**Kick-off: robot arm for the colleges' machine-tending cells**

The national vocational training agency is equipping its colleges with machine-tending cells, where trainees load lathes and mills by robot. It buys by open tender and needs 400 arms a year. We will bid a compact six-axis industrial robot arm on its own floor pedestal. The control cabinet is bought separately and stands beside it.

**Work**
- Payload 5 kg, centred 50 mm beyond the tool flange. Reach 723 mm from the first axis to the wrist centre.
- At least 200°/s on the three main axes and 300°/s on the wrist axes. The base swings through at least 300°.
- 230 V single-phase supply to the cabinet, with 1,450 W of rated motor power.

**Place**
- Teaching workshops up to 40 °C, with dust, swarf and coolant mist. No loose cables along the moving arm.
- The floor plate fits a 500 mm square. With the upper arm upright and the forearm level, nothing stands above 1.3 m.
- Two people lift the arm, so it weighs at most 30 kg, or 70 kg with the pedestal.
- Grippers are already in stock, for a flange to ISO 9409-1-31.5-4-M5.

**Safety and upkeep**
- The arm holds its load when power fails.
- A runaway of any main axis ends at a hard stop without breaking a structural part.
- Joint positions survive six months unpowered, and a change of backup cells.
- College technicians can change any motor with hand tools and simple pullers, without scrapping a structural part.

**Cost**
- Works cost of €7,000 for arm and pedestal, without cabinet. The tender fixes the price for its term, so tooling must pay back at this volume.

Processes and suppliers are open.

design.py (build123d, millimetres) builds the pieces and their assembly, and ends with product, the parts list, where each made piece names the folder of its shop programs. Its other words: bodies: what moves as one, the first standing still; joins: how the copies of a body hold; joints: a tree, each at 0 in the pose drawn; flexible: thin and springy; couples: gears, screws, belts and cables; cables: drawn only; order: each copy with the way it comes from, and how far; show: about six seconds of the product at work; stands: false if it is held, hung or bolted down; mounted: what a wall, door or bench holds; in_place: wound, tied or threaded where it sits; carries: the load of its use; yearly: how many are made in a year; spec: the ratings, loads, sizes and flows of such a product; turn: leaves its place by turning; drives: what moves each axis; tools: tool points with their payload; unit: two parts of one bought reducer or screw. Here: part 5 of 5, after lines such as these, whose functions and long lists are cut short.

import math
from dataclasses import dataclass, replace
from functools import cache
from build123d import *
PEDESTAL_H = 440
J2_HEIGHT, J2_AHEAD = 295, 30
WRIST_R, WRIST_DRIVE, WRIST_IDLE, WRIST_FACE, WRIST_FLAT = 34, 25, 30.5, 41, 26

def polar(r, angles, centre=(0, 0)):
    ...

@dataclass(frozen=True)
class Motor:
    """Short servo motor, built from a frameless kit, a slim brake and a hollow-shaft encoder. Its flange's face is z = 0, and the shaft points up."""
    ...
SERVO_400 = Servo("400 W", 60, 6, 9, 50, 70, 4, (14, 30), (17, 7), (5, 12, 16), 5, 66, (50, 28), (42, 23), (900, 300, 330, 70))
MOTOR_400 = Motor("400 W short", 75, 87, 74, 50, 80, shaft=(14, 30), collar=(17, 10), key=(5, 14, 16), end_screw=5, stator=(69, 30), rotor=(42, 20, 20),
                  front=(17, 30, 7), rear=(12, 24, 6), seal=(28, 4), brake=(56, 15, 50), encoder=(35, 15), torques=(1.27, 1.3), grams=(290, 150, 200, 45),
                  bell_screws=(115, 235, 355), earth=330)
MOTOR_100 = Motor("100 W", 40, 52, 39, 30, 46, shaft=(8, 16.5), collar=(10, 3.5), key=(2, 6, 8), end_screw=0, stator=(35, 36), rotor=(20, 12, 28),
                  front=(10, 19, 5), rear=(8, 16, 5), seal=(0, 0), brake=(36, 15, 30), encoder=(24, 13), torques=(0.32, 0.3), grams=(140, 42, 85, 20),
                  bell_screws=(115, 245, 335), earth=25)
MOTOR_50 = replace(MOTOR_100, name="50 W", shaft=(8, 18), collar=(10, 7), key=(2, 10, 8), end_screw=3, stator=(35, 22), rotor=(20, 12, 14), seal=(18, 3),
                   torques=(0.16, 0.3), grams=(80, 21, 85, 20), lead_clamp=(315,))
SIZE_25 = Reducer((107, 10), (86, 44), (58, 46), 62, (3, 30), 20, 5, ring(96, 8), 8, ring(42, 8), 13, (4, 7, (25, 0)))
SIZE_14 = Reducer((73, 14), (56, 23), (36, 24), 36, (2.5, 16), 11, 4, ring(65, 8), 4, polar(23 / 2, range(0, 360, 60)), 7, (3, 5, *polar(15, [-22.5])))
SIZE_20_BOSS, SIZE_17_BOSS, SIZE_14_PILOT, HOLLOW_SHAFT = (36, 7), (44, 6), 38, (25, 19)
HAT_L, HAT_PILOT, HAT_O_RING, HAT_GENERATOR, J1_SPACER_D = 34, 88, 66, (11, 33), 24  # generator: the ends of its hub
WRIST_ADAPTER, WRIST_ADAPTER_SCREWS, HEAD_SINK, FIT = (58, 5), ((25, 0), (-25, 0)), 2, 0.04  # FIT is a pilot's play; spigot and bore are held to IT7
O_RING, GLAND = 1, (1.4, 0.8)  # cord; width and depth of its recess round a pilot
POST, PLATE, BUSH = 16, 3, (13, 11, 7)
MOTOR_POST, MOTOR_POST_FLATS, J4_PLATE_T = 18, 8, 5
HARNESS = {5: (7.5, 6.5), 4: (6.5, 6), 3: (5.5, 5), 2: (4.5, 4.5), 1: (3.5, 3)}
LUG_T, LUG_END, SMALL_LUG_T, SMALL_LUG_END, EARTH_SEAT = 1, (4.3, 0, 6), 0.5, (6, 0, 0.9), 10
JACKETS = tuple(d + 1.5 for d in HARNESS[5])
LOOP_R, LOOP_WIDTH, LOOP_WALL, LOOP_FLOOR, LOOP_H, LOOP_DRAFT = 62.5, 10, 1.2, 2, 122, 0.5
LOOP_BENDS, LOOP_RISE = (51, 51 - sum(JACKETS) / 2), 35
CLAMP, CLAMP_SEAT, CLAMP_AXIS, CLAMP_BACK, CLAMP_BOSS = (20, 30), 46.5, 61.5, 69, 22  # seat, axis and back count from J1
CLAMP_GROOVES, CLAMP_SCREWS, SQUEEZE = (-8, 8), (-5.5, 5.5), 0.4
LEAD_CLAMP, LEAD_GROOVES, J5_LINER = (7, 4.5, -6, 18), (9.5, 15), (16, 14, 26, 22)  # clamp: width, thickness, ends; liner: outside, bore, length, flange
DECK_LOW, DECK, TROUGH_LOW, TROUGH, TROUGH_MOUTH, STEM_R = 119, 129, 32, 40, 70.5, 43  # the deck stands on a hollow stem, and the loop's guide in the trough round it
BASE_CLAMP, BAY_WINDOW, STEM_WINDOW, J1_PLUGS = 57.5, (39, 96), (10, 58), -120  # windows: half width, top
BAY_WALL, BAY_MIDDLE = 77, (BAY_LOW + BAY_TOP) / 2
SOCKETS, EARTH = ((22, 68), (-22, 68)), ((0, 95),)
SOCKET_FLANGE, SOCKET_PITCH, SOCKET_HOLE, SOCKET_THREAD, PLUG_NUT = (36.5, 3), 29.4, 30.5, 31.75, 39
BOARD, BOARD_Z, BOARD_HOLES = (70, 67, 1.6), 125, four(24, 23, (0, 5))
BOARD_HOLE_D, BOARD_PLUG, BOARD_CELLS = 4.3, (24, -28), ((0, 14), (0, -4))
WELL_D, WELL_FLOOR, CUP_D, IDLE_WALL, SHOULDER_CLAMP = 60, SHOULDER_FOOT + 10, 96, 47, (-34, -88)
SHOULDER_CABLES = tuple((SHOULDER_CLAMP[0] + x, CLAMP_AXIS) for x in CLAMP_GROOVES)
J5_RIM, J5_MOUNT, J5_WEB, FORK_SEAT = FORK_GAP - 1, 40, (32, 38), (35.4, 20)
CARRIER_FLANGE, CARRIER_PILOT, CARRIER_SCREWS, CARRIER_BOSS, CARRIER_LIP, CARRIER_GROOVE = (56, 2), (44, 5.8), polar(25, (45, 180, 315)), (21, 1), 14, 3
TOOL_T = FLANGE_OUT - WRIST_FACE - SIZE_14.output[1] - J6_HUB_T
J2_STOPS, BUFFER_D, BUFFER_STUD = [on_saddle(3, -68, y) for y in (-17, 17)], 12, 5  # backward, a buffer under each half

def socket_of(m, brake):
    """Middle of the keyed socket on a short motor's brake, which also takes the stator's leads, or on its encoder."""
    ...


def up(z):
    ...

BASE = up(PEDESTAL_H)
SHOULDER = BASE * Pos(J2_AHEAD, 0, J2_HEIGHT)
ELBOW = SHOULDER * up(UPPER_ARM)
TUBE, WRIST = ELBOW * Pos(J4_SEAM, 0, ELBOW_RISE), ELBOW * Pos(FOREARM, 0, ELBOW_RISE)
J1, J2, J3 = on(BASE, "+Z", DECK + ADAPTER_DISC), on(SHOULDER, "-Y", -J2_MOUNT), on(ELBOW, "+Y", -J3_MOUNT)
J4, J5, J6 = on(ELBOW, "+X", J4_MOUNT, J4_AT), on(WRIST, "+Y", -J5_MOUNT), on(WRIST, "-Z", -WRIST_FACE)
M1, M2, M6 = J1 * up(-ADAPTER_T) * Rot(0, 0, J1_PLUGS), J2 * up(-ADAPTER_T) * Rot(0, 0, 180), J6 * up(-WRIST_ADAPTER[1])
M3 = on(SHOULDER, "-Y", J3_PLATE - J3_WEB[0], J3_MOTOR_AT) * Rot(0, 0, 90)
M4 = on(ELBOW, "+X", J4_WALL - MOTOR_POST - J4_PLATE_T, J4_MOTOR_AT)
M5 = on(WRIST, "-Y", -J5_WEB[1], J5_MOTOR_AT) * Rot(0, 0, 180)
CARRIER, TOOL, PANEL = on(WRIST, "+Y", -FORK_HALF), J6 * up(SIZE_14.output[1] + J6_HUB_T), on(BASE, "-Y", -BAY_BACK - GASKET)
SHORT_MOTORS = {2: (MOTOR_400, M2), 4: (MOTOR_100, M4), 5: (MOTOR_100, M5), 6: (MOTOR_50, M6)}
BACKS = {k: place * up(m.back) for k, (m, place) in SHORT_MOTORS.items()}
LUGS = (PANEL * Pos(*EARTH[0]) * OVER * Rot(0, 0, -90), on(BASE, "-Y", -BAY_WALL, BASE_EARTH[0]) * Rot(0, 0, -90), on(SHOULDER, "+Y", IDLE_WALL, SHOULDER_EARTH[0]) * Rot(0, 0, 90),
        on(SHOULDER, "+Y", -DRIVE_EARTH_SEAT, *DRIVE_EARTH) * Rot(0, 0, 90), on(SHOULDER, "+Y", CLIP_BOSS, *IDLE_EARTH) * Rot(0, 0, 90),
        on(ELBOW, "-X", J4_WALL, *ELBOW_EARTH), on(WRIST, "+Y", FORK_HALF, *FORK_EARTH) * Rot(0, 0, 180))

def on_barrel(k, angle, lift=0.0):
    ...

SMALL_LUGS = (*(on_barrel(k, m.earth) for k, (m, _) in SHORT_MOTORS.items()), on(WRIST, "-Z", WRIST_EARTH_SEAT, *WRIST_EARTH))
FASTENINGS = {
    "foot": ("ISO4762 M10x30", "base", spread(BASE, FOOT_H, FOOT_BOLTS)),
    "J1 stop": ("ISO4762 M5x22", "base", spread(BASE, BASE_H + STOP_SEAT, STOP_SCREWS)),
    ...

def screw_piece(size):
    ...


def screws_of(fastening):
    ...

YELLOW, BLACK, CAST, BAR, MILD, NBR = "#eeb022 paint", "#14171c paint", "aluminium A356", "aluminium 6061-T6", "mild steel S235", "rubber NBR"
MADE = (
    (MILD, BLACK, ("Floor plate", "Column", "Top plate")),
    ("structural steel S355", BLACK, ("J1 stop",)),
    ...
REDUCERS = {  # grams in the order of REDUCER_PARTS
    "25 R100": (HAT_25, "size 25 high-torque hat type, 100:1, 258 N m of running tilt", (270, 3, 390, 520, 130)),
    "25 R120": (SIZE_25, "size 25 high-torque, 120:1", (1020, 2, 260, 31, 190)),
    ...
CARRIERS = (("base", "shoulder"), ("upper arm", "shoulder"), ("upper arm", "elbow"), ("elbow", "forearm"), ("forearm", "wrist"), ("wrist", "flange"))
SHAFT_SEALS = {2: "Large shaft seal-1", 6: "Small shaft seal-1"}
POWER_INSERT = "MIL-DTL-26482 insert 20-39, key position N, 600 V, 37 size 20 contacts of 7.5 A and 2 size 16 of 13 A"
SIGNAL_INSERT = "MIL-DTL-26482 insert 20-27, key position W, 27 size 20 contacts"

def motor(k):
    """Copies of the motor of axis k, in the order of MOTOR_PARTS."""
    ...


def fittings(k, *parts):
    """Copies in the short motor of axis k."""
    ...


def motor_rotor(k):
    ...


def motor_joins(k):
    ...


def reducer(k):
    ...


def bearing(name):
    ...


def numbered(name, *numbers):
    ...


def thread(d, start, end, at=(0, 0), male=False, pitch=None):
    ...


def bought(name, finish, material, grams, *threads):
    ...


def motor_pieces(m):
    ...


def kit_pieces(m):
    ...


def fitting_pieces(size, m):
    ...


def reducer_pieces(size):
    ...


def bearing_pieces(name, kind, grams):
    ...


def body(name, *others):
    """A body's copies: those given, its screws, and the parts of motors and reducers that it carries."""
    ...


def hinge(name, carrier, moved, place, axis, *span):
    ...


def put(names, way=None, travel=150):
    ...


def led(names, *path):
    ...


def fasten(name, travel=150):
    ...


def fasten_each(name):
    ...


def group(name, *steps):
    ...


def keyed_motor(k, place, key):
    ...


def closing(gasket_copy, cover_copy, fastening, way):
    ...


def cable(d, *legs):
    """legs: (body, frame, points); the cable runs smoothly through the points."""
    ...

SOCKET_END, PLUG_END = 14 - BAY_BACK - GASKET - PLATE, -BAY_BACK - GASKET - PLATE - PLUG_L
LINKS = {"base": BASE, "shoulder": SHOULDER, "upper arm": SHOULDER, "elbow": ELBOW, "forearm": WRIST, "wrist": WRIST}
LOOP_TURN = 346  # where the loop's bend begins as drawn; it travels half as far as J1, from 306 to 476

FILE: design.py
def j1_loop(kind):
    """From the base's clamp along the guide's floor, round the bend, back over the shelf, and up through a bush to the shoulder's clamp."""
    bend, start, (exit_x, exit_y), grip = LOOP_BENDS[kind], BASE_CLAMP + CLAMP_GROOVES[kind], SHOULDER_CABLES[kind], CLAMP[0] / 2
    middle, rise, end = TROUGH + LOOP_FLOOR + JACKETS[0] / 2 + LOOP_BENDS[0], LOOP_RISE + LOOP_BENDS[0] - bend, math.degrees(math.atan2(exit_y, exit_x + J2_AHEAD))
    way = [(LOOP_TURN - back, middle - bend + share * (start - middle + bend)) for back, share in ((45, 0.75), (22, 0.3))]
    way += [(LOOP_TURN + math.degrees(along / LOOP_R), z) for along, z in polar(bend, range(-90, 91, 30), (0, middle))]
    way += [(angle, middle + bend) for angle in range(LOOP_TURN - 28, 140, -28)]
    way += [(end + math.degrees(along / LOOP_R), z) for along, z in polar(rise, (270, 240, 210), (rise, middle + bend + rise))]
    in_base = [(x, -CLAMP_AXIS, start) for x in (-grip, 0, grip)] + [(*polar(LOOP_R, [angle])[0], z) for angle, z in way]
    return in_base, [(exit_x, exit_y, z) for z in (middle + bend + rise - J2_HEIGHT, *(SHOULDER_CLAMP[1] + z for z in (-grip, 0, grip)))]


def j5_coil(y):
    """A long loose turn round the J5 stub's mouth, under the left cover; with it 330 of lead lie between clip and clamp."""
    return tuple((x, y, z) for x, z in ((-30, 20.5), *polar(20, range(90, -91, -45)), (-20, -21), *polar(14, range(270, 89, -45), (-40, -6))))


def under_lead_clamp(kind):
    z = WRIST_ADAPTER[1] - WRIST_FACE - MOTOR_50.back - Motor.bell / 2 + LEAD_GROOVES[kind]
    return tuple((x, y, z) for x, y in polar((MOTOR_50.brake[0] + HARNESS[1][kind] - SQUEEZE) / 2, [turn - MOTOR_50.lead_clamp[0] for turn in (11, 0, -11)]))


J1_LOOPS = (j1_loop(0), j1_loop(1))
# The way of each harness through the links, and of its branch to each motor
# Every lead from the sockets has a service loop in the bay, so that the connector plate can be wired outside and laid down for a change of cells.
# At J1 the loop rolls in its guide. At J2 a loose turn under the left cover opens and closes; from the rubber guide on, all round it turns with the arm.
# At J3 and J4 the harness twists on the axis. At J5 a flat coil opens and closes between the fork's clip and the clamp on the J6 motor.
POWER_WAY = {
    "base": ((-15.5, SOCKET_END, 61.5), (-4, -96, 57.5), (17, -76, 68), (19, -60, 91.5), (-5.5, -49.5, 108), (-33, -48.5, 95), (-34.5, -55, 64.5), *J1_LOOPS[0][0]),
    "shoulder": (*J1_LOOPS[0][1], (-47, 60, -60), (-52, 57.5, -41.5), (-49, 58, -10), (-38, 56, 22), (-11, 62, 45), (22.5, 69.5, 37.5), (42, 75, 11), (33.5, 79.5, -19),
                 (11.5, 73, -31.5)),
    "upper arm": ((-1.5, 62, -32), (-13, 45, -29), (-15.5, 42, -28.5), (-36.5, 26, -18.5), (-42.5, 14.5, -3.5), (-41.5, 11, 14.5), (-16, 13.5, 48), (2, 14, 85), (13, 24, 130), (21, 38, 165),
                  (23, 45, 190), (21, 55, 212), (19.5, 60, 232.5), (20, 60, 265), (17.5, 68, 291.5), (9, 66, 308)),
    "elbow": ((4, 57.5, -8), (2.5, 43.5, 0.5), (4, 35, 9), (7, 30, 29), (8.5, 30, 46.5), (2, 27, 67.5), (-17, 26, 74), (-32, 16.5, 66), (-30, 3, 53), (-15, -3, 46), (13, 1, 48)),
    "forearm": ((-274, 3, 0), (-229, -4, -3), (-183, -15, -4), (-156, -19, -2), (-142, -10, -6), (-140, 16, -12), (-132, 43, -7), (-110.5, 50.5, -4), (-80, 48.7, 18), (-66, 48.7, 20.5),
                *j5_coil(51.5), (-22.5, 55, 3), (-9, 52.5, -0.5), (-3, 44.5, -2)),
    "wrist": ((-1.5, 36.5, -2.5), (1, 24.5, 0.5), *under_lead_clamp(0), (19.6, 4.5, 4.5)),
    "J1": ((-10.5, SOCKET_END, 70.5), (-6.5, -107, 71.5), (11.5, -95.5, 68), (17.5, -82, 55.5), (5.5, -73, 45), (-20, -70.5, 43.5), (-36.5, -56, 47.5), (-28.5, -34, 50.5), (-14.8, -25.5, 45)),
    "J2": ((-15.5, 42, -28.5), (-21, 37, -22), (-27, 36, -14), (-29.9, 38, -4.5)),
    "J3": ((23, 45, 190), (17, 50, 203), (8, 49, 211), (-1, 45, 214.5)),
    "J4": ((7, 30, 29), (-18, 35, 29), (-34, 34.5, 18), (-43, 28.6, 10)),
    "J5": ((-156, -19, -2), (-146, -9, -2), (-140, 9, -1), (-131.3, 18, 0)),
}
ENCODER_WAY = {
    "base": ((26.5, SOCKET_END, 59), (28.5, -98, 64), (30, -80.5, 73), (28, -62.5, 91.5), (8, -54.5, 113), (-20, -55, 109.5), (-30, -58.5, 90.5), (-23, -60.5, 72.5), *J1_LOOPS[1][0]),
    "shoulder": (*J1_LOOPS[1][1], (-30, 60.5, -67.5), (-40.5, 58, -54), (-45, 55.5, -45), (-41, 58, -10), (-33, 62, 19), (-10, 61, 37.5), (16, 65, 34), (32, 68, 17), (35, 70, -5),
                 (25.5, 67, -22)),
    "upper arm": ((14, 58, -29), (5.5, 47.5, -31), (0, 40, -33), (-17, 27, -38), (-35, 13, -33), (-42, 1, -10), (-39, 3, 14), (-16, 4, 48), (-2, 6, 85), (6, 20, 130), (20, 30, 165),
                  (24, 38, 190), (18, 46, 209), (13.5, 65.5, 237.5), (17.5, 64, 259.5), (7.5, 68.5, 293), (3, 67, 307.5)),
    "elbow": ((-1.5, 59, -6.5), (-3, 46, 1), (-2, 34, 9.5), (0.5, 27.5, 26.5), (5, 27, 48), (-3, 28, 64), (-17.5, 27, 68.5), (-33, 16.5, 59), (-30, 4, 47), (-14.5, -3, 41), (14, 1, 43)),
    "forearm": ((-274, -3, 0), (-229, -5, 3), (-183, -15, 3), (-155.5, -19, 3.5), (-142, -10, 6), (-140, 16, 12), (-132, 43, 8), (-112, 51, 3), (-80, 52, 19), (-66, 52, 20.5),
                *j5_coil(55), (-19, 55.5, 7), (-9.5, 54, 4), (-2.5, 46, 1.5)),
    "wrist": ((-1.5, 35.5, 1), (0, 24.5, 4), *under_lead_clamp(1), (19.8, 3, 11.8), (17.3, -4, 16)),
    "J1": ((27, SOCKET_END, 67.5), (18.5, -99.5, 71), (-2.5, -97.5, 79.5), (-25.5, -105, 78), (-38.5, -95.5, 62.5), (-32.5, -77, 58), (-23, -61.5, 60), (-17.5, -44, 56.5),
           (-16.5, -32, 44.5), (-16.5, -28, 27), (-13.8, -23.8, 19.5)),
    "J2": ((14, 58, -29), (-2, 59, -25), (-16, 54, -15), (-20, 46.5, -4.5)),
    "J3": ((18, 46, 209), (9, 57, 220), (1, 62, 220), (-8.5, 65.5, 214)),
    "J4": ((0.5, 27.5, 26.5), (-16, 27, 32), (-46, 30.5, 27.5), (-52, 23, 14.5)),
    "J5": ((-155.5, -19, 3.5), (-146, -7, 2), (-141, 20, 3), (-127.3, 26.5, 0)),
}
# Earth wires of the links: the point at which each leaves the power harness, its way, and its lug
EARTH_WAYS = (("shoulder", ((-47, 60, -60), (-36, 52, -66), (-27, 53, -63)), LUGS[2]),
              ("upper arm", ((2, 14, 85), (1, 0, 93)), LUGS[3]),
              ("upper arm", ((19.5, 60, 232.5), (4, 58, 240), (-7, 61, 250)), LUGS[4]),
              ("elbow", ((7, 30, 29), (9, 34, 41), (19, 35.5, 50.5)), LUGS[5]),
              ("forearm", ((-110.5, 50.5, -4), (-90, 52, -12)), LUGS[6]))

def harness(way, kind):
    """The trunk, which has a jacket from clamp to clamp and gets thinner at each fork, and its branches; kind is 0 for power and brakes, 1 for the encoders."""
    trunk = cable(0, *((link, frame, way[link]) for link, frame in LINKS.items()))
    branches = [(link, LINKS[link], way[f"J{k}"]) for k, (link, _) in enumerate(CARRIERS[:5], 1)]
    spots = [(link, point) for link in LINKS for point in way[link]]
    jacket = [spots.index(("base", J1_LOOPS[kind][0][0])), spots.index(("shoulder", J1_LOOPS[kind][1][-1]))]
    forks = [spots.index((link, points[0])) for link, _, points in branches[1:]]
    ends = sorted({0, *jacket, *forks, *(spots.index((link, points[0])) for link, points, _ in EARTH_WAYS if kind == 0), len(spots) - 1})
    sizes = [JACKETS[kind] if end == jacket[0] else HARNESS[5 - sum(fork <= end for fork in forks)][kind] for end in ends]
    return [*({**trunk, "d": d, "through": trunk["through"][a:b + 1]} for d, a, b in zip(sizes, ends, ends[1:])), *(cable(HARNESS[1][kind], branch) for branch in branches)]


def motor_earth(k):
    """From the lug on the barrel to the earth contact of the motor's socket."""
    (x, _, z), link, hand = socket_of(SHORT_MOTORS[k][0], True), CARRIERS[k - 1][0], 1 if SHORT_MOTORS[k][0].earth < 180 else -1
    return cable(1.5, (link, on_barrel(k, SHORT_MOTORS[k][0].earth), (SMALL_LUG_END,)), (link, BACKS[k], ((x + 2, 4.5 * hand, z + 1),)))


def stator_leads(k):
    """Three leads in a glass-fibre sleeve, through the end bell and along the brake's groove to its socket."""
    m = SHORT_MOTORS[k][0]
    return cable(2.8, (CARRIERS[k - 1][0], BACKS[k], [(m.brake[2] / 2, 0, z) for z in (m.bell + m.air, socket_of(m, True)[2] + 3)]))


def floor_cable(d, x, swing):
    """From a plug down to the floor, toward the cabinet."""
    floor, z = d / 2 - PEDESTAL_H, SOCKETS[0][1]
    return cable(d, ("base", BASE, ((x, PLUG_END, z), (x, -230, z - 1), (x, -259 - swing / 2, 47), (x, -275 - swing, -8), (x, -284 - swing, -150),
                                    (x, -296 - swing, -345), (x, -335 - swing, floor + 17), (x, -400, floor), (x, -430, floor))))


product = {
    "name": "Six-axis industrial robot arm",
    "yearly": 400,
    "pieces": {
        **{name: {"folder": name.lower().replace(" ", "_"), "material": material, "finish": finish} for material, finish, names in MADE for name in names},
        **motor_pieces(SERVO_400), **kit_pieces(MOTOR_400), **kit_pieces(MOTOR_100), **kit_pieces(MOTOR_50), **fitting_pieces("Large", MOTOR_400), **fitting_pieces("Small", MOTOR_100),
        **{f"{part} 17 flat": bought("strain wave gear set, size 17 flat, 50:1, rated 11 N m, peak 23 N m", "steel", "steel", grams)
           for part, grams in (("Circular spline", 50), ("Flexspline", 15), ("Wave generator", 40))},
        **{name: piece for size in REDUCERS for name, piece in reducer_pieces(size).items()},
        **bearing_pieces("J2", "sealed thin-section ball bearing C3 80x96x8", 100),
        **bearing_pieces("J3", "sealed ball bearing 6807-2RS C3 35x47x7", 27),
        **bearing_pieces("J5", "sealed ball bearing 6804-2RS C3 20x32x7", 18),
        **bearing_pieces("Pulley", "sealed ball bearing 688-2RS C4 8x16x5", 4),
        **bearing_pieces("Input", "open ball bearing 618/5 C3 5x11x3", 1.2),
        **bearing_pieces("Wrist", "sealed ball bearing 6710-2RS C3 50x62x6", 34),
        **bearing_pieces("Large front", "sealed ball bearing 6903-2RS C3 17x30x7", 17),
        **bearing_pieces("Large rear", "sealed ball bearing 6901-2RS 12x24x6", 11),
        **bearing_pieces("Small front", "sealed ball bearing 6800-2RS C3 10x19x5", 5),
        **bearing_pieces("Small rear", "shielded ball bearing 688-ZZ 8x16x5", 4),
        "J2 snap ring": {**bought("snap ring SW 80 for shafts, without lugs, 2.8 x 2", "blackened steel", "spring steel", 11), "flexible": True},
        "Large shaft seal": bought("radial shaft seal 17x28x4", "black rubber", NBR, 3),
        "Small shaft seal": bought("radial shaft seal 10x18x3", "black rubber", NBR, 1),
        "Pulley spacer": bought("spacer ring 8x10.5x1.5", "steel", "steel", 0.4),
        "J5 liner": bought("flanged plastic bush 14x16x26, with rounded mouths", "white plastic", "acetal (POM)", 2),
        "Wrist shim": bought("shim ring 20x23, about 0.5 thick, picked to take the end play out of the wrist", "steel", "steel", 0.4),
        **{screw_piece(size): {"bought": size, "finish": "zinc steel" if "7380" in size else "blackened steel"} for size, _, _ in FASTENINGS.values()},
        "Dowel 6x20": {"bought": "ISO2338 6x20"},
        "Dowel 4x12": {"bought": "ISO2338 4x12"},
        "Dowel 3x16": {"bought": "ISO2338 3x16"},
        "Pull dowel": bought("dowel pin with pulling thread ISO 8735 6x20", "steel", "steel", 4),
        **{f"{name} O-ring": {"bought": f"ORING {bore}x{O_RING}"}
           for name, bore in (("Brim", HAT_PILOT), ("Hub", HAT_O_RING), ("Large", SIZE_25.spline), ("Small", SIZE_14_PILOT), ("Large pilot", SERVO_400.pilot), ("Small pilot", MOTOR_50.pilot),
                              ("Spline", CARRIER_PILOT[0]), ("Carrier", CARRIER_PILOT[0] - 2 * O_RING), ("J6 hub", SIZE_14.bore - 2 * O_RING))},
        "Key 5x16": bought("parallel key DIN 6885 B 5x5x16", "steel", "steel", 3),
        "Key 5x8": bought("parallel key DIN 6885 B 5x5x8", "steel", "steel", 1.5),
        "Key 2x8": bought("parallel key DIN 6885 B 2x2x8", "steel", "steel", 0.25),
        "Key 2x5": bought("parallel key DIN 6885 B 2x2x5", "steel", "steel", 0.15),
        "J3 belt": bought("toothed belt HTD 390-5M-9", "black rubber", "rubber CR", 14),
        "J4 belt": bought("toothed belt HTD 171-3M-6", "black rubber", "rubber CR", 3),
        "J5 belt": bought("toothed belt HTD 300-3M-6", "black rubber", "rubber CR", 5),
        "Grease cap": bought("sealing end cap 20x4", "black rubber", NBR, 2),
        "Blanking plug": bought("barbed rubber blanking plug for a 9 mm hole", "black rubber", NBR, 0.7),
        "Gauge hole stopper": bought("rubber stopper for a 6 mm hole", "black rubber", NBR, 0.3),
        "Access hole stopper": bought("rubber stopper for a 7.5 mm hole", "black rubber", NBR, 0.4),
        "J3 buffer": bought("amber polyurethane buffer sleeve 16 x 6.5", "#dfa326 plastic", "TPU", 0.7),
        "Stop buffer": bought("polyurethane stop buffer, 5 high, on an M4 stud", "black rubber", "TPU", 1, thread(4, 0, -BUFFER_STUD, male=True)),
        "J1 buffer": bought("self-adhesive polyurethane pad", "black rubber", "TPU", 0.1),
        "J2 buffer": bought("self-adhesive polyurethane strip 16 x 5, 64 long", "black rubber", "TPU", 6),
        "Post": bought("hexagon spacer M4, 16 long, male and female", "zinc steel", "steel", 5, thread(4, 0, -5.5, male=True), thread(4, POST, POST - 10)),
        "Motor post": bought("aluminium hexagon spacer M4, 8 across flats, 18 long, male and female", "aluminium", "aluminium", 2.6, thread(4, 0, -5.5, male=True), thread(4, MOTOR_POST, MOTOR_POST - 10)),
        "Clip post": bought("hexagon spacer M3, 16 long, male and female", "zinc steel", "steel", 3, thread(3, 0, -5.5, male=True), thread(3, POST, POST - 10)),
        "Earth lug": bought("toothed ring terminal M4, angled", "steel", "copper", 0.6),
        "Earth nut": {"bought": "ISO4032 M4"},
        "Small earth lug": bought("toothed ring terminal M3", "steel", "copper", 0.2),
        "Jack screw": {"bought": "ISO4017 M4x16"},
        "Jack nut": {"bought": "ISO4032 M4"},
        "Large harness clip": bought("P-clip for a 15 mm harness", "white plastic", "PA6", 1.3),
        "Harness clip": bought("P-clip for an 11 mm harness", "white plastic", "PA6", 1),
        "Small harness clip": bought("P-clip for a 6.5 mm harness", "white plastic", "PA6", 0.6),
        "Cable bush": bought("flanged plastic bush 11x13x7, with rounded mouths", "white plastic", "acetal (POM)", 0.5),
        **{name: bought(f"circular panel socket, shell 20, {insert}", "blackened steel", "aluminium", 45, thread(SOCKET_THREAD, 17, 7, male=True, pitch=1.41))
           for name, insert in (("Socket", f"{POWER_INSERT}, male"), ("Signal socket", f"{SIGNAL_INSERT}, female"))},
        **{name: bought(f"circular cable plug with clamp and boot, shell 20, {insert}", "blackened steel", "aluminium", 95, thread(SOCKET_THREAD, 7, 17, pitch=1.41))
           for name, insert in (("Plug", f"{POWER_INSERT}, female"), ("Signal plug", f"{SIGNAL_INSERT}, male"))},
    },
    "bodies": {
        **body("base", "Floor plate-1", "Column-1", "Top plate-1", "Base-1", "J1 adapter-1"),
        **body("shoulder", "Shoulder-1", "Right shoulder cover-1", "Left shoulder cover-1", *numbered("Shoulder gasket", 1, 2), *numbered("Grease cap", 1, 2),
               "J1 hub-1", "Hub O-ring-1", "Loop clamp saddle-2", "Loop clamp cap-2", *numbered("Cable bush", 1, 2),
               bearing("J2")[1], "Large harness clip-1", *numbered("Stop buffer", 1, 2), "J2 buffer-1", "Earth lug-3", *numbered("Dowel 4x12", 2, 3), "Gauge hole stopper-1", "Access hole stopper-1"),
        **body("upper arm", "Upper arm drive half-1", "Upper arm idle half-1", *numbered("Upper arm cover", 1, 2), *numbered("Upper arm gasket", 1, 2), "Motor adapter-1", "Large O-ring-1", "Large pilot O-ring-2",
               *numbered("J3 stop bar", 1, 2, 3, 4), "J3 clamp plate-1", "Jack screw-1", "Jack nut-1", *numbered("Earth lug", 4, 5),
               "J2 stub-1", bearing("J2")[0], "J2 snap ring-1", "Harness guide-1", SHAFT_SEALS[2], *numbered("Pull dowel", 1, 2), "J3 motor plate-1", "J3 belt-1", "J3 stub-1", bearing("J3")[0], "Harness clip-1", "Gauge hole stopper-2"),
        **body("elbow", "Elbow-1", "Elbow cover-1", "Elbow gasket-1", bearing("J3")[1], "J4 motor plate-1", "J4 belt-1", *numbered("Motor post", 1, 2, 3), "Harness clip-2",
               *numbered("J3 buffer", 1, 2), "Dowel 4x12-4", "Earth lug-6"),
        **body("forearm", "Forearm tube-1", "Forearm fork-1", *numbered("Dowel 4x12", 1, 5), "Forearm cover-1", "Left forearm cover-1", *numbered("Forearm gasket", 1, 2), *numbered("Blanking plug", 1, 2, 3, 4),
               *numbered("Stop buffer", 3, 4), "Cable sleeve-1", "J5 motor plate-1", "J5 belt-1", "J5 bearing carrier-1", bearing("Pulley")[1], "J5 stub-1", bearing("J5")[0], "Small harness clip-1",
               "Clip post-1", "Harness clip-3", "J5 ring-1", *numbered("Spline O-ring", 1, 2), "Carrier O-ring-1", "Wrist shim-1", "Gauge hole stopper-3", "J5 liner-1", "Earth lug-7"),
        **body("wrist", "Wrist body-1", "Wrist lid-1", "Wrist gasket-1", "J6 adapter-1", "Small O-ring-1", "Small pilot O-ring-1", SHAFT_SEALS[6], bearing("J5")[1], bearing("Input")[1],
               "J6 lead clamp-1", "Small earth lug-5"),
        **body("flange", "Tool flange-1", "J6 hub-1", "J6 hub O-ring-1", "Dowel 3x16-1"),
        **body("J1 rotor", *motor_rotor(1), reducer(1)[4], "Key 5x16-1", "Large retainer-1", "J1 spacer-1"),
        **body("J2 rotor", *motor_rotor(2), reducer(2)[4], "Key 5x16-2", "Large retainer-2"),
        **body("J3 rotor", *motor_rotor(3), "J3 motor pulley-1", "Key 5x16-3", "Large retainer-3"),
        **body("J4 rotor", *motor_rotor(4), "J4 motor pulley-1", "Key 2x8-1"),
        **body("J5 rotor", *motor_rotor(5), "J5 motor pulley-1", "Key 2x8-2"),
        **body("J6 rotor", *motor_rotor(6), reducer(6)[4], "Key 2x8-3", "Small retainer-1"),
        **body("J3 input", reducer(3)[4], "J3 reducer pulley-1", "Key 5x8-1", "Large retainer-4"),
        **body("J4 input", reducer(4)[4], "J4 reducer pulley-1"),
        **body("J5 input", "J5 input shaft-1", reducer(5)[4], "J5 reducer pulley-1", "Key 2x5-1", "Pulley spacer-1", "Small retainer-2", bearing("Pulley")[0], bearing("Input")[0]),
    },
    "joins": [
        ["Column-1", "Floor plate-1", "weld"], ["Top plate-1", "Column-1", "weld"],  # MIG all round; the upper seam is ground flush
        *([dowel, "Top plate-1", "press"] for dowel in numbered("Dowel 6x20", 1, 2)), ["Dowel 4x12-1", "Forearm tube-1", "press"],
        ["Pull dowel-1", "Upper arm drive half-1", "press"], ["Pull dowel-2", "Upper arm idle half-1", "press"],
        ["Dowel 4x12-2", "J1 hub-1", "press"], *([f"Dowel 4x12-{k + 1}", reducer(k)[2], "press"] for k in (2, 3, 4)), ["Dowel 3x16-1", reducer(6)[2], "press"],
        *([pad, "J1 stop-1", "glue"] for pad in numbered("J1 buffer", 1, 2)), ["J2 buffer-1", "Shoulder-1", "glue"], *([sleeve, "Elbow-1", "press"] for sleeve in numbered("J3 buffer", 1, 2)),
        *([plug, "Forearm fork-1", "press"] for plug in numbered("Blanking plug", 1, 2, 3, 4)),  # plugs and bush also catch behind the wall
        *([f"Gauge hole stopper-{k}", link, "press"] for k, link in enumerate(("Shoulder-1", "Upper arm idle half-1", "Forearm fork-1"), 1)), ["Access hole stopper-1", "Shoulder-1", "press"],
        ["Dust ring-1", "Base-1", "glue"], *([bush, "Shoulder-1", "press"] for bush in numbered("Cable bush", 1, 2)), ["Harness guide-1", "J2 stub-1", "press"], ["J5 liner-1", "J5 stub-1", "press"],
        ["Grease cap-1", "J1 hub-1", "press"], ["Grease cap-2", reducer(2)[2], "press"],
        *(join for k in SHORT_MOTORS for join in motor_joins(k)), *([seal, *fittings(k, "housing"), "press"] for k, seal in SHAFT_SEALS.items()),
        # Outer rings sit no tighter than their play allows, and get retaining compound as well
        *([bearing(name)[1], housing, "press"]
          for name, housing in (("J3", "Elbow-1"), ("J5", "Wrist body-1"), ("Wrist", "J5 ring-1"), ("Pulley", "J5 bearing carrier-1"), ("Input", reducer(5)[3]))),
        *([bearing(name)[0], shaft, "press"] for name, shaft in (("J2", "J2 stub-1"), ("Wrist", "Wrist body-1"), ("Pulley", "J5 input shaft-1"))),
        [reducer(5)[4], "J5 input shaft-1", "press"], ["J2 snap ring-1", "J2 stub-1", "snap"],
    ],
    # The ranges are the controller's, which also keeps the wrist off the pedestal; J1, J2, J3 and J5 have buffered stops just beyond them.
    # J4 and J6 are limited by the controller alone, as is usual on small arms.
    "joints": [
        hinge("J1", "base", "shoulder", J1, "+Z", -80, 260),
        hinge("J2", "shoulder", "upper arm", SHOULDER, "+Y", -90, 130),
        hinge("J3", "upper arm", "elbow", ELBOW, "-Y", -65, 180),
        hinge("J4", "elbow", "forearm", TUBE, "+X", -170, 170),
        hinge("J5", "forearm", "wrist", WRIST, "-Y", -30, 210),
        hinge("J6", "wrist", "flange", TOOL, "-Z", -360, 360),
        hinge("J1 rotor", "base", "J1 rotor", M1, "+Z"),
        hinge("J2 rotor", "upper arm", "J2 rotor", M2, "+Y"),
        hinge("J3 input", "upper arm", "J3 input", J3, "-Y"), hinge("J3 rotor", "upper arm", "J3 rotor", M3, "-Y"),
        hinge("J4 input", "elbow", "J4 input", J4, "+X"), hinge("J4 rotor", "elbow", "J4 rotor", M4, "+X"),
        hinge("J5 input", "forearm", "J5 input", J5, "-Y"), hinge("J5 rotor", "forearm", "J5 rotor", M5, "-Y"),
        hinge("J6 rotor", "wrist", "J6 rotor", M6, "-Z"),
    ],
    "couples": [
        *({"follows": f"J{k} {shaft}", "drive": f"J{k}", "ratio": ratio, "between": [reducer(k)[4], reducer(k)[3]], "unit": True}
          for k, shaft, ratio in ((1, "rotor", 101), (2, "rotor", 120), (3, "input", -80), (4, "input", -50), (5, "input", -50), (6, "rotor", -50))),
        *({"follows": f"{j} rotor", "drive": f"{j} input", "between": [f"{j} motor pulley-1", f"{j} reducer pulley-1"], "belt": f"{j} belt-1"} for j in ("J3", "J4", "J5")),
    ],
    # Motors give 1.27, 0.32 and 0.16 N m, their brakes 1.3, 0.3 and 0.3; ratios in all are 101, 120, 100, 80, 80 and 50, at 70% efficiency. The cabinet limits the peaks to spare the reducers.
    # Weight and 5 kg at 50 beyond the flange ask 87 N m of J2, 38 of J3, and 6.5 of J4 and J5.
    # The flat size 17 set of J5 is rated 11 N m, 23 in repeated peaks and 48 once; its brake puts 24 on it.
    # J1's cross-roller bearing may carry 258 N m of tilt while running: it sees 93 at rest, and 196 (76%) at J2's peak torque.
    "drives": [{"joint": f"J{k}", "by": motor(k)[:2], "rated": rated, "peak": peak, "speed": speed, "brake": True}
               for k, (rated, peak, speed) in enumerate(((87, 150, 250), (106, 190, 220), (49, 85, 270), (17.5, 35, 330), (9, 20, 330), (5.4, 12, 540)), 1)],
    "carries": [{"on": ["Tool flange-1"], "newtons": 49}],
    "tools": [{"on": "Tool flange-1", "at": list((TOOL * up(TOOL_T)).position), "payload_kg": 5}],
    # Rails, all from the cabinet, which holds the six amplifiers, each with its overload trip, and the two-channel stop circuit that cuts them and drops the brakes:
    #   motors    3 x 200 V; J1 to J3 2.8 A each (8.5 A peak, 0.5 mm2), J4 to J6 1 A each (3 A peak, 0.2 mm2): Socket-1, power harness
    #   brakes    24 V, 0.3 A each, one output a brake: Socket-1, power harness
    #   encoders  5 V, 0.1 A each, one RS-485 pair an encoder: Signal socket-1, encoder harness
    #   earth     on both size 16 contacts of Socket-1; a wire to a toothed lug, on bare metal and under a screw of its own, on connector plate, base, shoulder,
    #             both halves of the upper arm, elbow, fork, wrist and each motor built here; J1's and J3's plugs have an earth contact; the tube is bolted to the fork on bare faces
    # Of Socket-1's 37 small contacts, the phases of J1 to J3 take two each (15 A), those of J4 to J6 one each, the brakes six and their common return two; two are spare.
    # Two cells on the battery board, each behind its own fuse and diode, give the encoders 3.3 V and 0.6 mA for 8000 hours with the cabinet off; one holds while the other is changed.
    # Each harness is a bundle of loose cores in a braid, with an in-line plug at each branch and a PUR jacket over the J1 loop; it is drawn as round cable
    "cables": [
        floor_cable(12, SOCKETS[0][0], 10), floor_cable(15, SOCKETS[1][0], 0), *harness(POWER_WAY, 0), *harness(ENCODER_WAY, 1), *map(stator_leads, SHORT_MOTORS),
        *(cable(2, (link, LINKS[link], points), (link, lug, (LUG_END,))) for link, points, lug in EARTH_WAYS), *map(motor_earth, SHORT_MOTORS),
        cable(1.5, ("wrist", SMALL_LUGS[-1], (SMALL_LUG_END,)), ("wrist", WRIST, ((10, -14, 22), (17, -11, 14), (19.5, -4.5, 8)))),
        cable(2, ("base", BASE, ((BOARD_PLUG[0], -BAY_WALL - POST - BOARD[2], BOARD_Z + BOARD_PLUG[1]), (24, -103, 97), (16, -113, 99.5), (3, -115, 102.5), (-9.5, -113.5, 102),
                                 (-20.5, -105.5, 94), (-15, -96, 79.5), (3.5, -99.5, 74), (12.5, SOCKET_END, 74.5)))),
        cable(2, ("base", LUGS[0], (LUG_END,)), ("base", BASE, ((-2, -109, 88), (-9, -106, 82), (-14, SOCKET_END, 76)))),
        cable(2, ("base", LUGS[1], (LUG_END,)), ("base", BASE, ((-13, -87, 104), (3.5, -84, 95), (24, -80, 98.5), (37.5, -86.5, 83), (20.5, -90.5, 69.5), (-0.5, -90, 68.5),
                                                                (-17, -99, 73.5), (-25, SOCKET_END, 78.5)))),
    ],
    "order": [
        put("Floor plate-1"), put("Column-1", "+Z"), put("Top plate-1", "+Z"), put(numbered("Dowel 6x20", 1, 2), "+Z"), put("Base-1", "+Z"), fasten("foot", 220),
        # The jacketed harnesses are laid into the guide on the bench, and their lower ends are drawn out through the bay as it goes down.
        put("Loop guide-1", "+Z", 200), fasten("loop guide", 200), put("Loop clamp saddle-1", "-Y"), put("Loop clamp cap-1", "-Y"), fasten("base clamp"),
        group("J1 reducer", put(reducer(1)), put("Brim O-ring-1", "-Z"), put("Hub O-ring-1", "+Z"), put("J1 hub-1", "+Z"), fasten("J1 hub"), put("Dowel 4x12-2", "+Z")),
        group("J1 drive", *keyed_motor(1, M1, "Key 5x16-1"), put("Large pilot O-ring-1", "+Z"), put("J1 adapter-1", "+Z"), fasten("J1 motor"), put("J1 spacer-1", "+Z"), put("@J1 reducer", "+Z"),
              put("Large retainer-1", "+Z"), fasten("J1 shaft"), put("Grease cap-1", "+Z")),
        put("@J1 drive", "+Z", 200), fasten("J1 reducer"),
        put("Dust ring-1", "+Z"), put("J1 stop-1", "+Z"), fasten("J1 stop"), put("J1 buffer-1", "+X"), put("J1 buffer-2", "-X"),
        group("shoulder", put("Shoulder-1"), put(numbered("Cable bush", 1, 2), "-Z")), put("@shoulder", "+Z"), fasten("J1 output", 220),
        put("Loop clamp saddle-2", "+Y"), put("Loop clamp cap-2", "+Y"), fasten("shoulder clamp"),
        put(numbered("Stop buffer", 1, 2), J2_STOPS[0].z_dir), put("J2 buffer-1", "+X"),
        group("J3 motor", *keyed_motor(3, M3, "Key 5x16-3"), put("J3 motor plate-1", "-Y"), fasten("J3 motor")),
        group("drive half", put("Upper arm drive half-1"), put("Motor adapter-1", "-Y"), put("Large O-ring-1", "-Y"), put(reducer(2), "-Y"), fasten("J2 reducer"), put("Dowel 4x12-3", "-Y"),
              put(numbered("J3 stop bar", 1, 2), "+Y"), fasten("right stop bars"), put("Earth lug-4", "+Y"), fasten("drive half earth"),
              put(reducer(3), "+Y"), fasten("J3 reducer"), put("Dowel 4x12-4", "+Y")),
        led("@drive half", (0, 34, 0), (0, 0, 200)), fasten("J2 output"),
        group("J3 jack", put("Jack screw-1"), put("Jack nut-1", "-Z"), put("J3 clamp plate-1", "-Z")), put("@J3 motor", "+Y"), put("@J3 jack", "-Y"), fasten("J3 plate"),
        put("Elbow-1", "+Y"), fasten("J3 output"), put(bearing("J3"), "+Y"), put("J3 buffer-1", "-Y"), put("J3 buffer-2", "+Y"),
        group("idle half", put("Upper arm idle half-1"), put(numbered("J3 stop bar", 3, 4), "-Y"), fasten("left stop bars")),
        # The idle half is hung over the J3 motor, swung in between the lobes, and set down on a bead of flange sealant, which is not drawn
        {**put("@idle half", "+Y"), "turn": {"at": list(M3.position), "axis": [0, 1, 0], "angle": -50}},
        put(numbered("Pull dowel", 1, 2), "+Y"), fasten("waist"), fasten("hub rear"), led(screws_of("hub front"), (0, 21, 0), (120, 0, 19)),
        # J2 comes apart in the reverse order: guide out, snap ring off, bearing drawn by its inner ring through the stub's slots, stub off, motor out.
        group("J2 motor", *keyed_motor(2, M2, "Key 5x16-2"), put("Large pilot O-ring-2", "-Y")), put("@J2 motor", "+Y"), fasten("J2 motor"),
        put("Large retainer-2", "-Y"), fasten("J2 shaft"), put("Grease cap-2", "-Y"), put("J2 stub-1", "+Y"), fasten("J2 stub"), put(bearing("J2"), "+Y"), put("J2 snap ring-1", "+Y"),
        put("Harness guide-1", "+Y"), put("J3 stub-1", "+Y"), fasten("J3 stub"),
        led("Key 5x8-1", (6, 0, 0), (0, -60, 0)), put(["J3 motor pulley-1", "J3 reducer pulley-1"], "-Y"), put(numbered("Large retainer", 3, 4), "-Y"), fasten("J3 shaft"), fasten("J3 input"),
        {**put("J3 belt-1"), "in_place": "wound"},  # each belt is endless: it is slipped over its pulleys with the motor slid in, then tensioned
        group("J4 reducer", put(reducer(4)), put("J4 reducer pulley-1", "-X"), fasten("J4 input"), put("Dowel 4x12-5", "+X")), put("@J4 reducer", "+X"), fasten("J4 reducer"),
        put("Earth lug-6", "-X"), fasten("elbow earth"), put(numbered("Motor post", 1, 2, 3), "-X"),
        group("J4 motor", *keyed_motor(4, M4, "Key 2x8-1"), put("J4 motor pulley-1", "+X"), fasten("J4 shaft"), put("J4 motor plate-1", "+X"), fasten("J4 motor")),
        put("@J4 motor", "-X"), {**put("J4 belt-1"), "in_place": "wound"}, fasten("J4 plate"),
        put("Forearm tube-1", "+X"), fasten("J4 output"), put("Cable sleeve-1", "+X", 200), fasten("sleeve"), put("Dowel 4x12-1", "+X"),
        put("Forearm fork-1", "+X"), fasten("fork", 250), put([*numbered("Blanking plug", 1, 2, 3, 4), *numbered("Stop buffer", 3, 4)], "+X"), led("Spline O-ring-1", (0, 10, 0), (0, 0, 100)),
        group("J5 ring", put("J5 ring-1"), put(bearing("Wrist"), "+Y"), put("Spline O-ring-2", "-Y")),
        group("wrist", put("Wrist body-1"), put("Small earth lug-5", "-Z"), fasten("wrist earth"),
              put("@J5 ring", "-Y"), put([reducer(5)[0], reducer(5)[3]], "-Y"), fasten("J5 output"), put(bearing("Input"), "-Y"), put(bearing("J5"), "+Y")),
        led("@wrist", (0, J5_MOUNT - J5_RIM + 0.15, 0), (0, 0, -150)), fasten("J5 reducer"),
        group("J5 stub", put("J5 stub-1"), put("J5 liner-1", "+Y"), put("Wrist shim-1", "-Y")), put("@J5 stub", "+Y"), fasten("J5 stub"),
        group("J5 shaft", put("J5 input shaft-1"), put(reducer(5)[4], "-Y")),
        group("J5 input", put("J5 bearing carrier-1"), put("Carrier O-ring-1", "+Y"), put(bearing("Pulley"), "+Y"), put("@J5 shaft", "+Y"), put("Pulley spacer-1", "-Y"),
              put("Key 2x5-1", "+X"), put("J5 reducer pulley-1", "-Y"), put("Small retainer-2", "-Y"), fasten("J5 input")),
        put("@J5 input", "-Y"), fasten("carrier"),
        # J6's leads are drawn through the stub, and plugged in and clamped under the wrist; their slack goes back into the coil, and the sockets come to lie behind the lid.
        group("J6 drive", *keyed_motor(6, M6, "Key 2x8-3"), put("Small pilot O-ring-1", "-Z"), put("J6 adapter-1", "-Z"), fasten("J6 motor"),
              put("J6 lead clamp-1", FASTENINGS["J6 leads"][2][0].z_axis.direction, 40), *fasten_each("J6 leads")),
        put("@J6 drive", "-Z"), fasten("J6 adapter"),
        group("J6 reducer", put(reducer(6)), put("Small O-ring-1", "+Z"), put("Dowel 3x16-1", "-Z")), put("@J6 reducer", "-Z"), fasten("J6 reducer"),
        put("Small retainer-1", "-Z"), fasten("J6 shaft"), group("J6 hub", put("J6 hub-1"), put("J6 hub O-ring-1", "+Z")),
        put("@J6 hub", "-Z"), fasten("J6 hub"), put("Tool flange-1", "-Z"), fasten("tool flange"),
        group("J5 motor", *keyed_motor(5, M5, "Key 2x8-2"), put("J5 motor plate-1", "-Y"), fasten("J5 motor"), put("J5 motor pulley-1", "-Y"), fasten("J5 shaft")),
        put("@J5 motor", "-Y"), {**put("J5 belt-1"), "in_place": "wound"}, fasten("J5 plate"),
        put(["Large harness clip-1", "Harness clip-1", "Small harness clip-1"], "+Y"), fasten("shoulder clip"), fasten("arm clip"), fasten("wrist clip"),
        put("Harness clip-2", "-X"), fasten("elbow clip"), put("Clip post-1", "+Y"), put("Harness clip-3", "+Y"), fasten("forearm clip"),
        put(numbered("Earth lug", 3, 5, 7), "+Y"), fasten("shoulder earth"), fasten("idle half earth"), fasten("fork earth"), put("Earth lug-2", "-Y"), fasten("base earth"),
        put(numbered("Post", 1, 2, 3, 4), "-Y"), put("Battery board-1", "-Y"), fasten("board"), put([*numbered("Gauge hole stopper", 1, 2, 3), "Access hole stopper-1"], "+Y"),
        group("panel", put("Connector plate-1"), put(["Socket-1", "Signal socket-1"], "-Y"), fasten("sockets"), fasten("earth"), put("Earth lug-1", "+Y"), put("Earth nut-1", "+Y")),
        *closing("Bay gasket-1", "@panel", "panel", "-Y"),
        *closing("Shoulder gasket-1", "Right shoulder cover-1", "right shoulder cover", "-Y"), *closing("Shoulder gasket-2", "Left shoulder cover-1", "left shoulder cover", "+Y"),
        *closing("Upper arm gasket-1", "Upper arm cover-1", "right arm cover", "-Y"), *closing("Upper arm gasket-2", "Upper arm cover-2", "left arm cover", "+Y"),
        *closing("Elbow gasket-1", "Elbow cover-1", "elbow cover", "-X"),
        *closing("Forearm gasket-1", "Forearm cover-1", "right forearm cover", "-Y"), *closing("Forearm gasket-2", "Left forearm cover-1", "left forearm cover", "+Y"),
        *closing("Wrist gasket-1", "Wrist lid-1", "lid", "+X"), put(["Plug-1", "Signal plug-1"], "-Y"),
    ],
    "show": [
        {"move": {"J1": -30, "J2": 45, "J3": 5, "J5": 40, "J6": 90}, "seconds": 1.3},
        {"move": {"J1": 20, "J2": -10, "J3": 15, "J5": -25, "J6": 0}, "seconds": 1.1},
        {"move": {"J1": 100, "J2": 35, "J3": 45, "J4": 0, "J5": 80, "J6": -180}, "seconds": 1.4},
        {"move": {"J1": 70, "J2": 15, "J3": 25, "J4": 90, "J5": 130, "J6": -280}, "seconds": 1.1},
        {"move": {"J1": 0, "J2": 0, "J3": 0, "J4": 0, "J5": 0, "J6": 0}, "seconds": 1.4},
    ],
    "stands": False,
    "mounted": ["Floor plate-1"],
    # The mass is an estimate: 24 kg of arm and 36 kg of pedestal. The 230 V feed the cabinet, and the arm gets the rails above
    "spec": {"grams": 60000, "volts": 230, "watts": 1450},
}
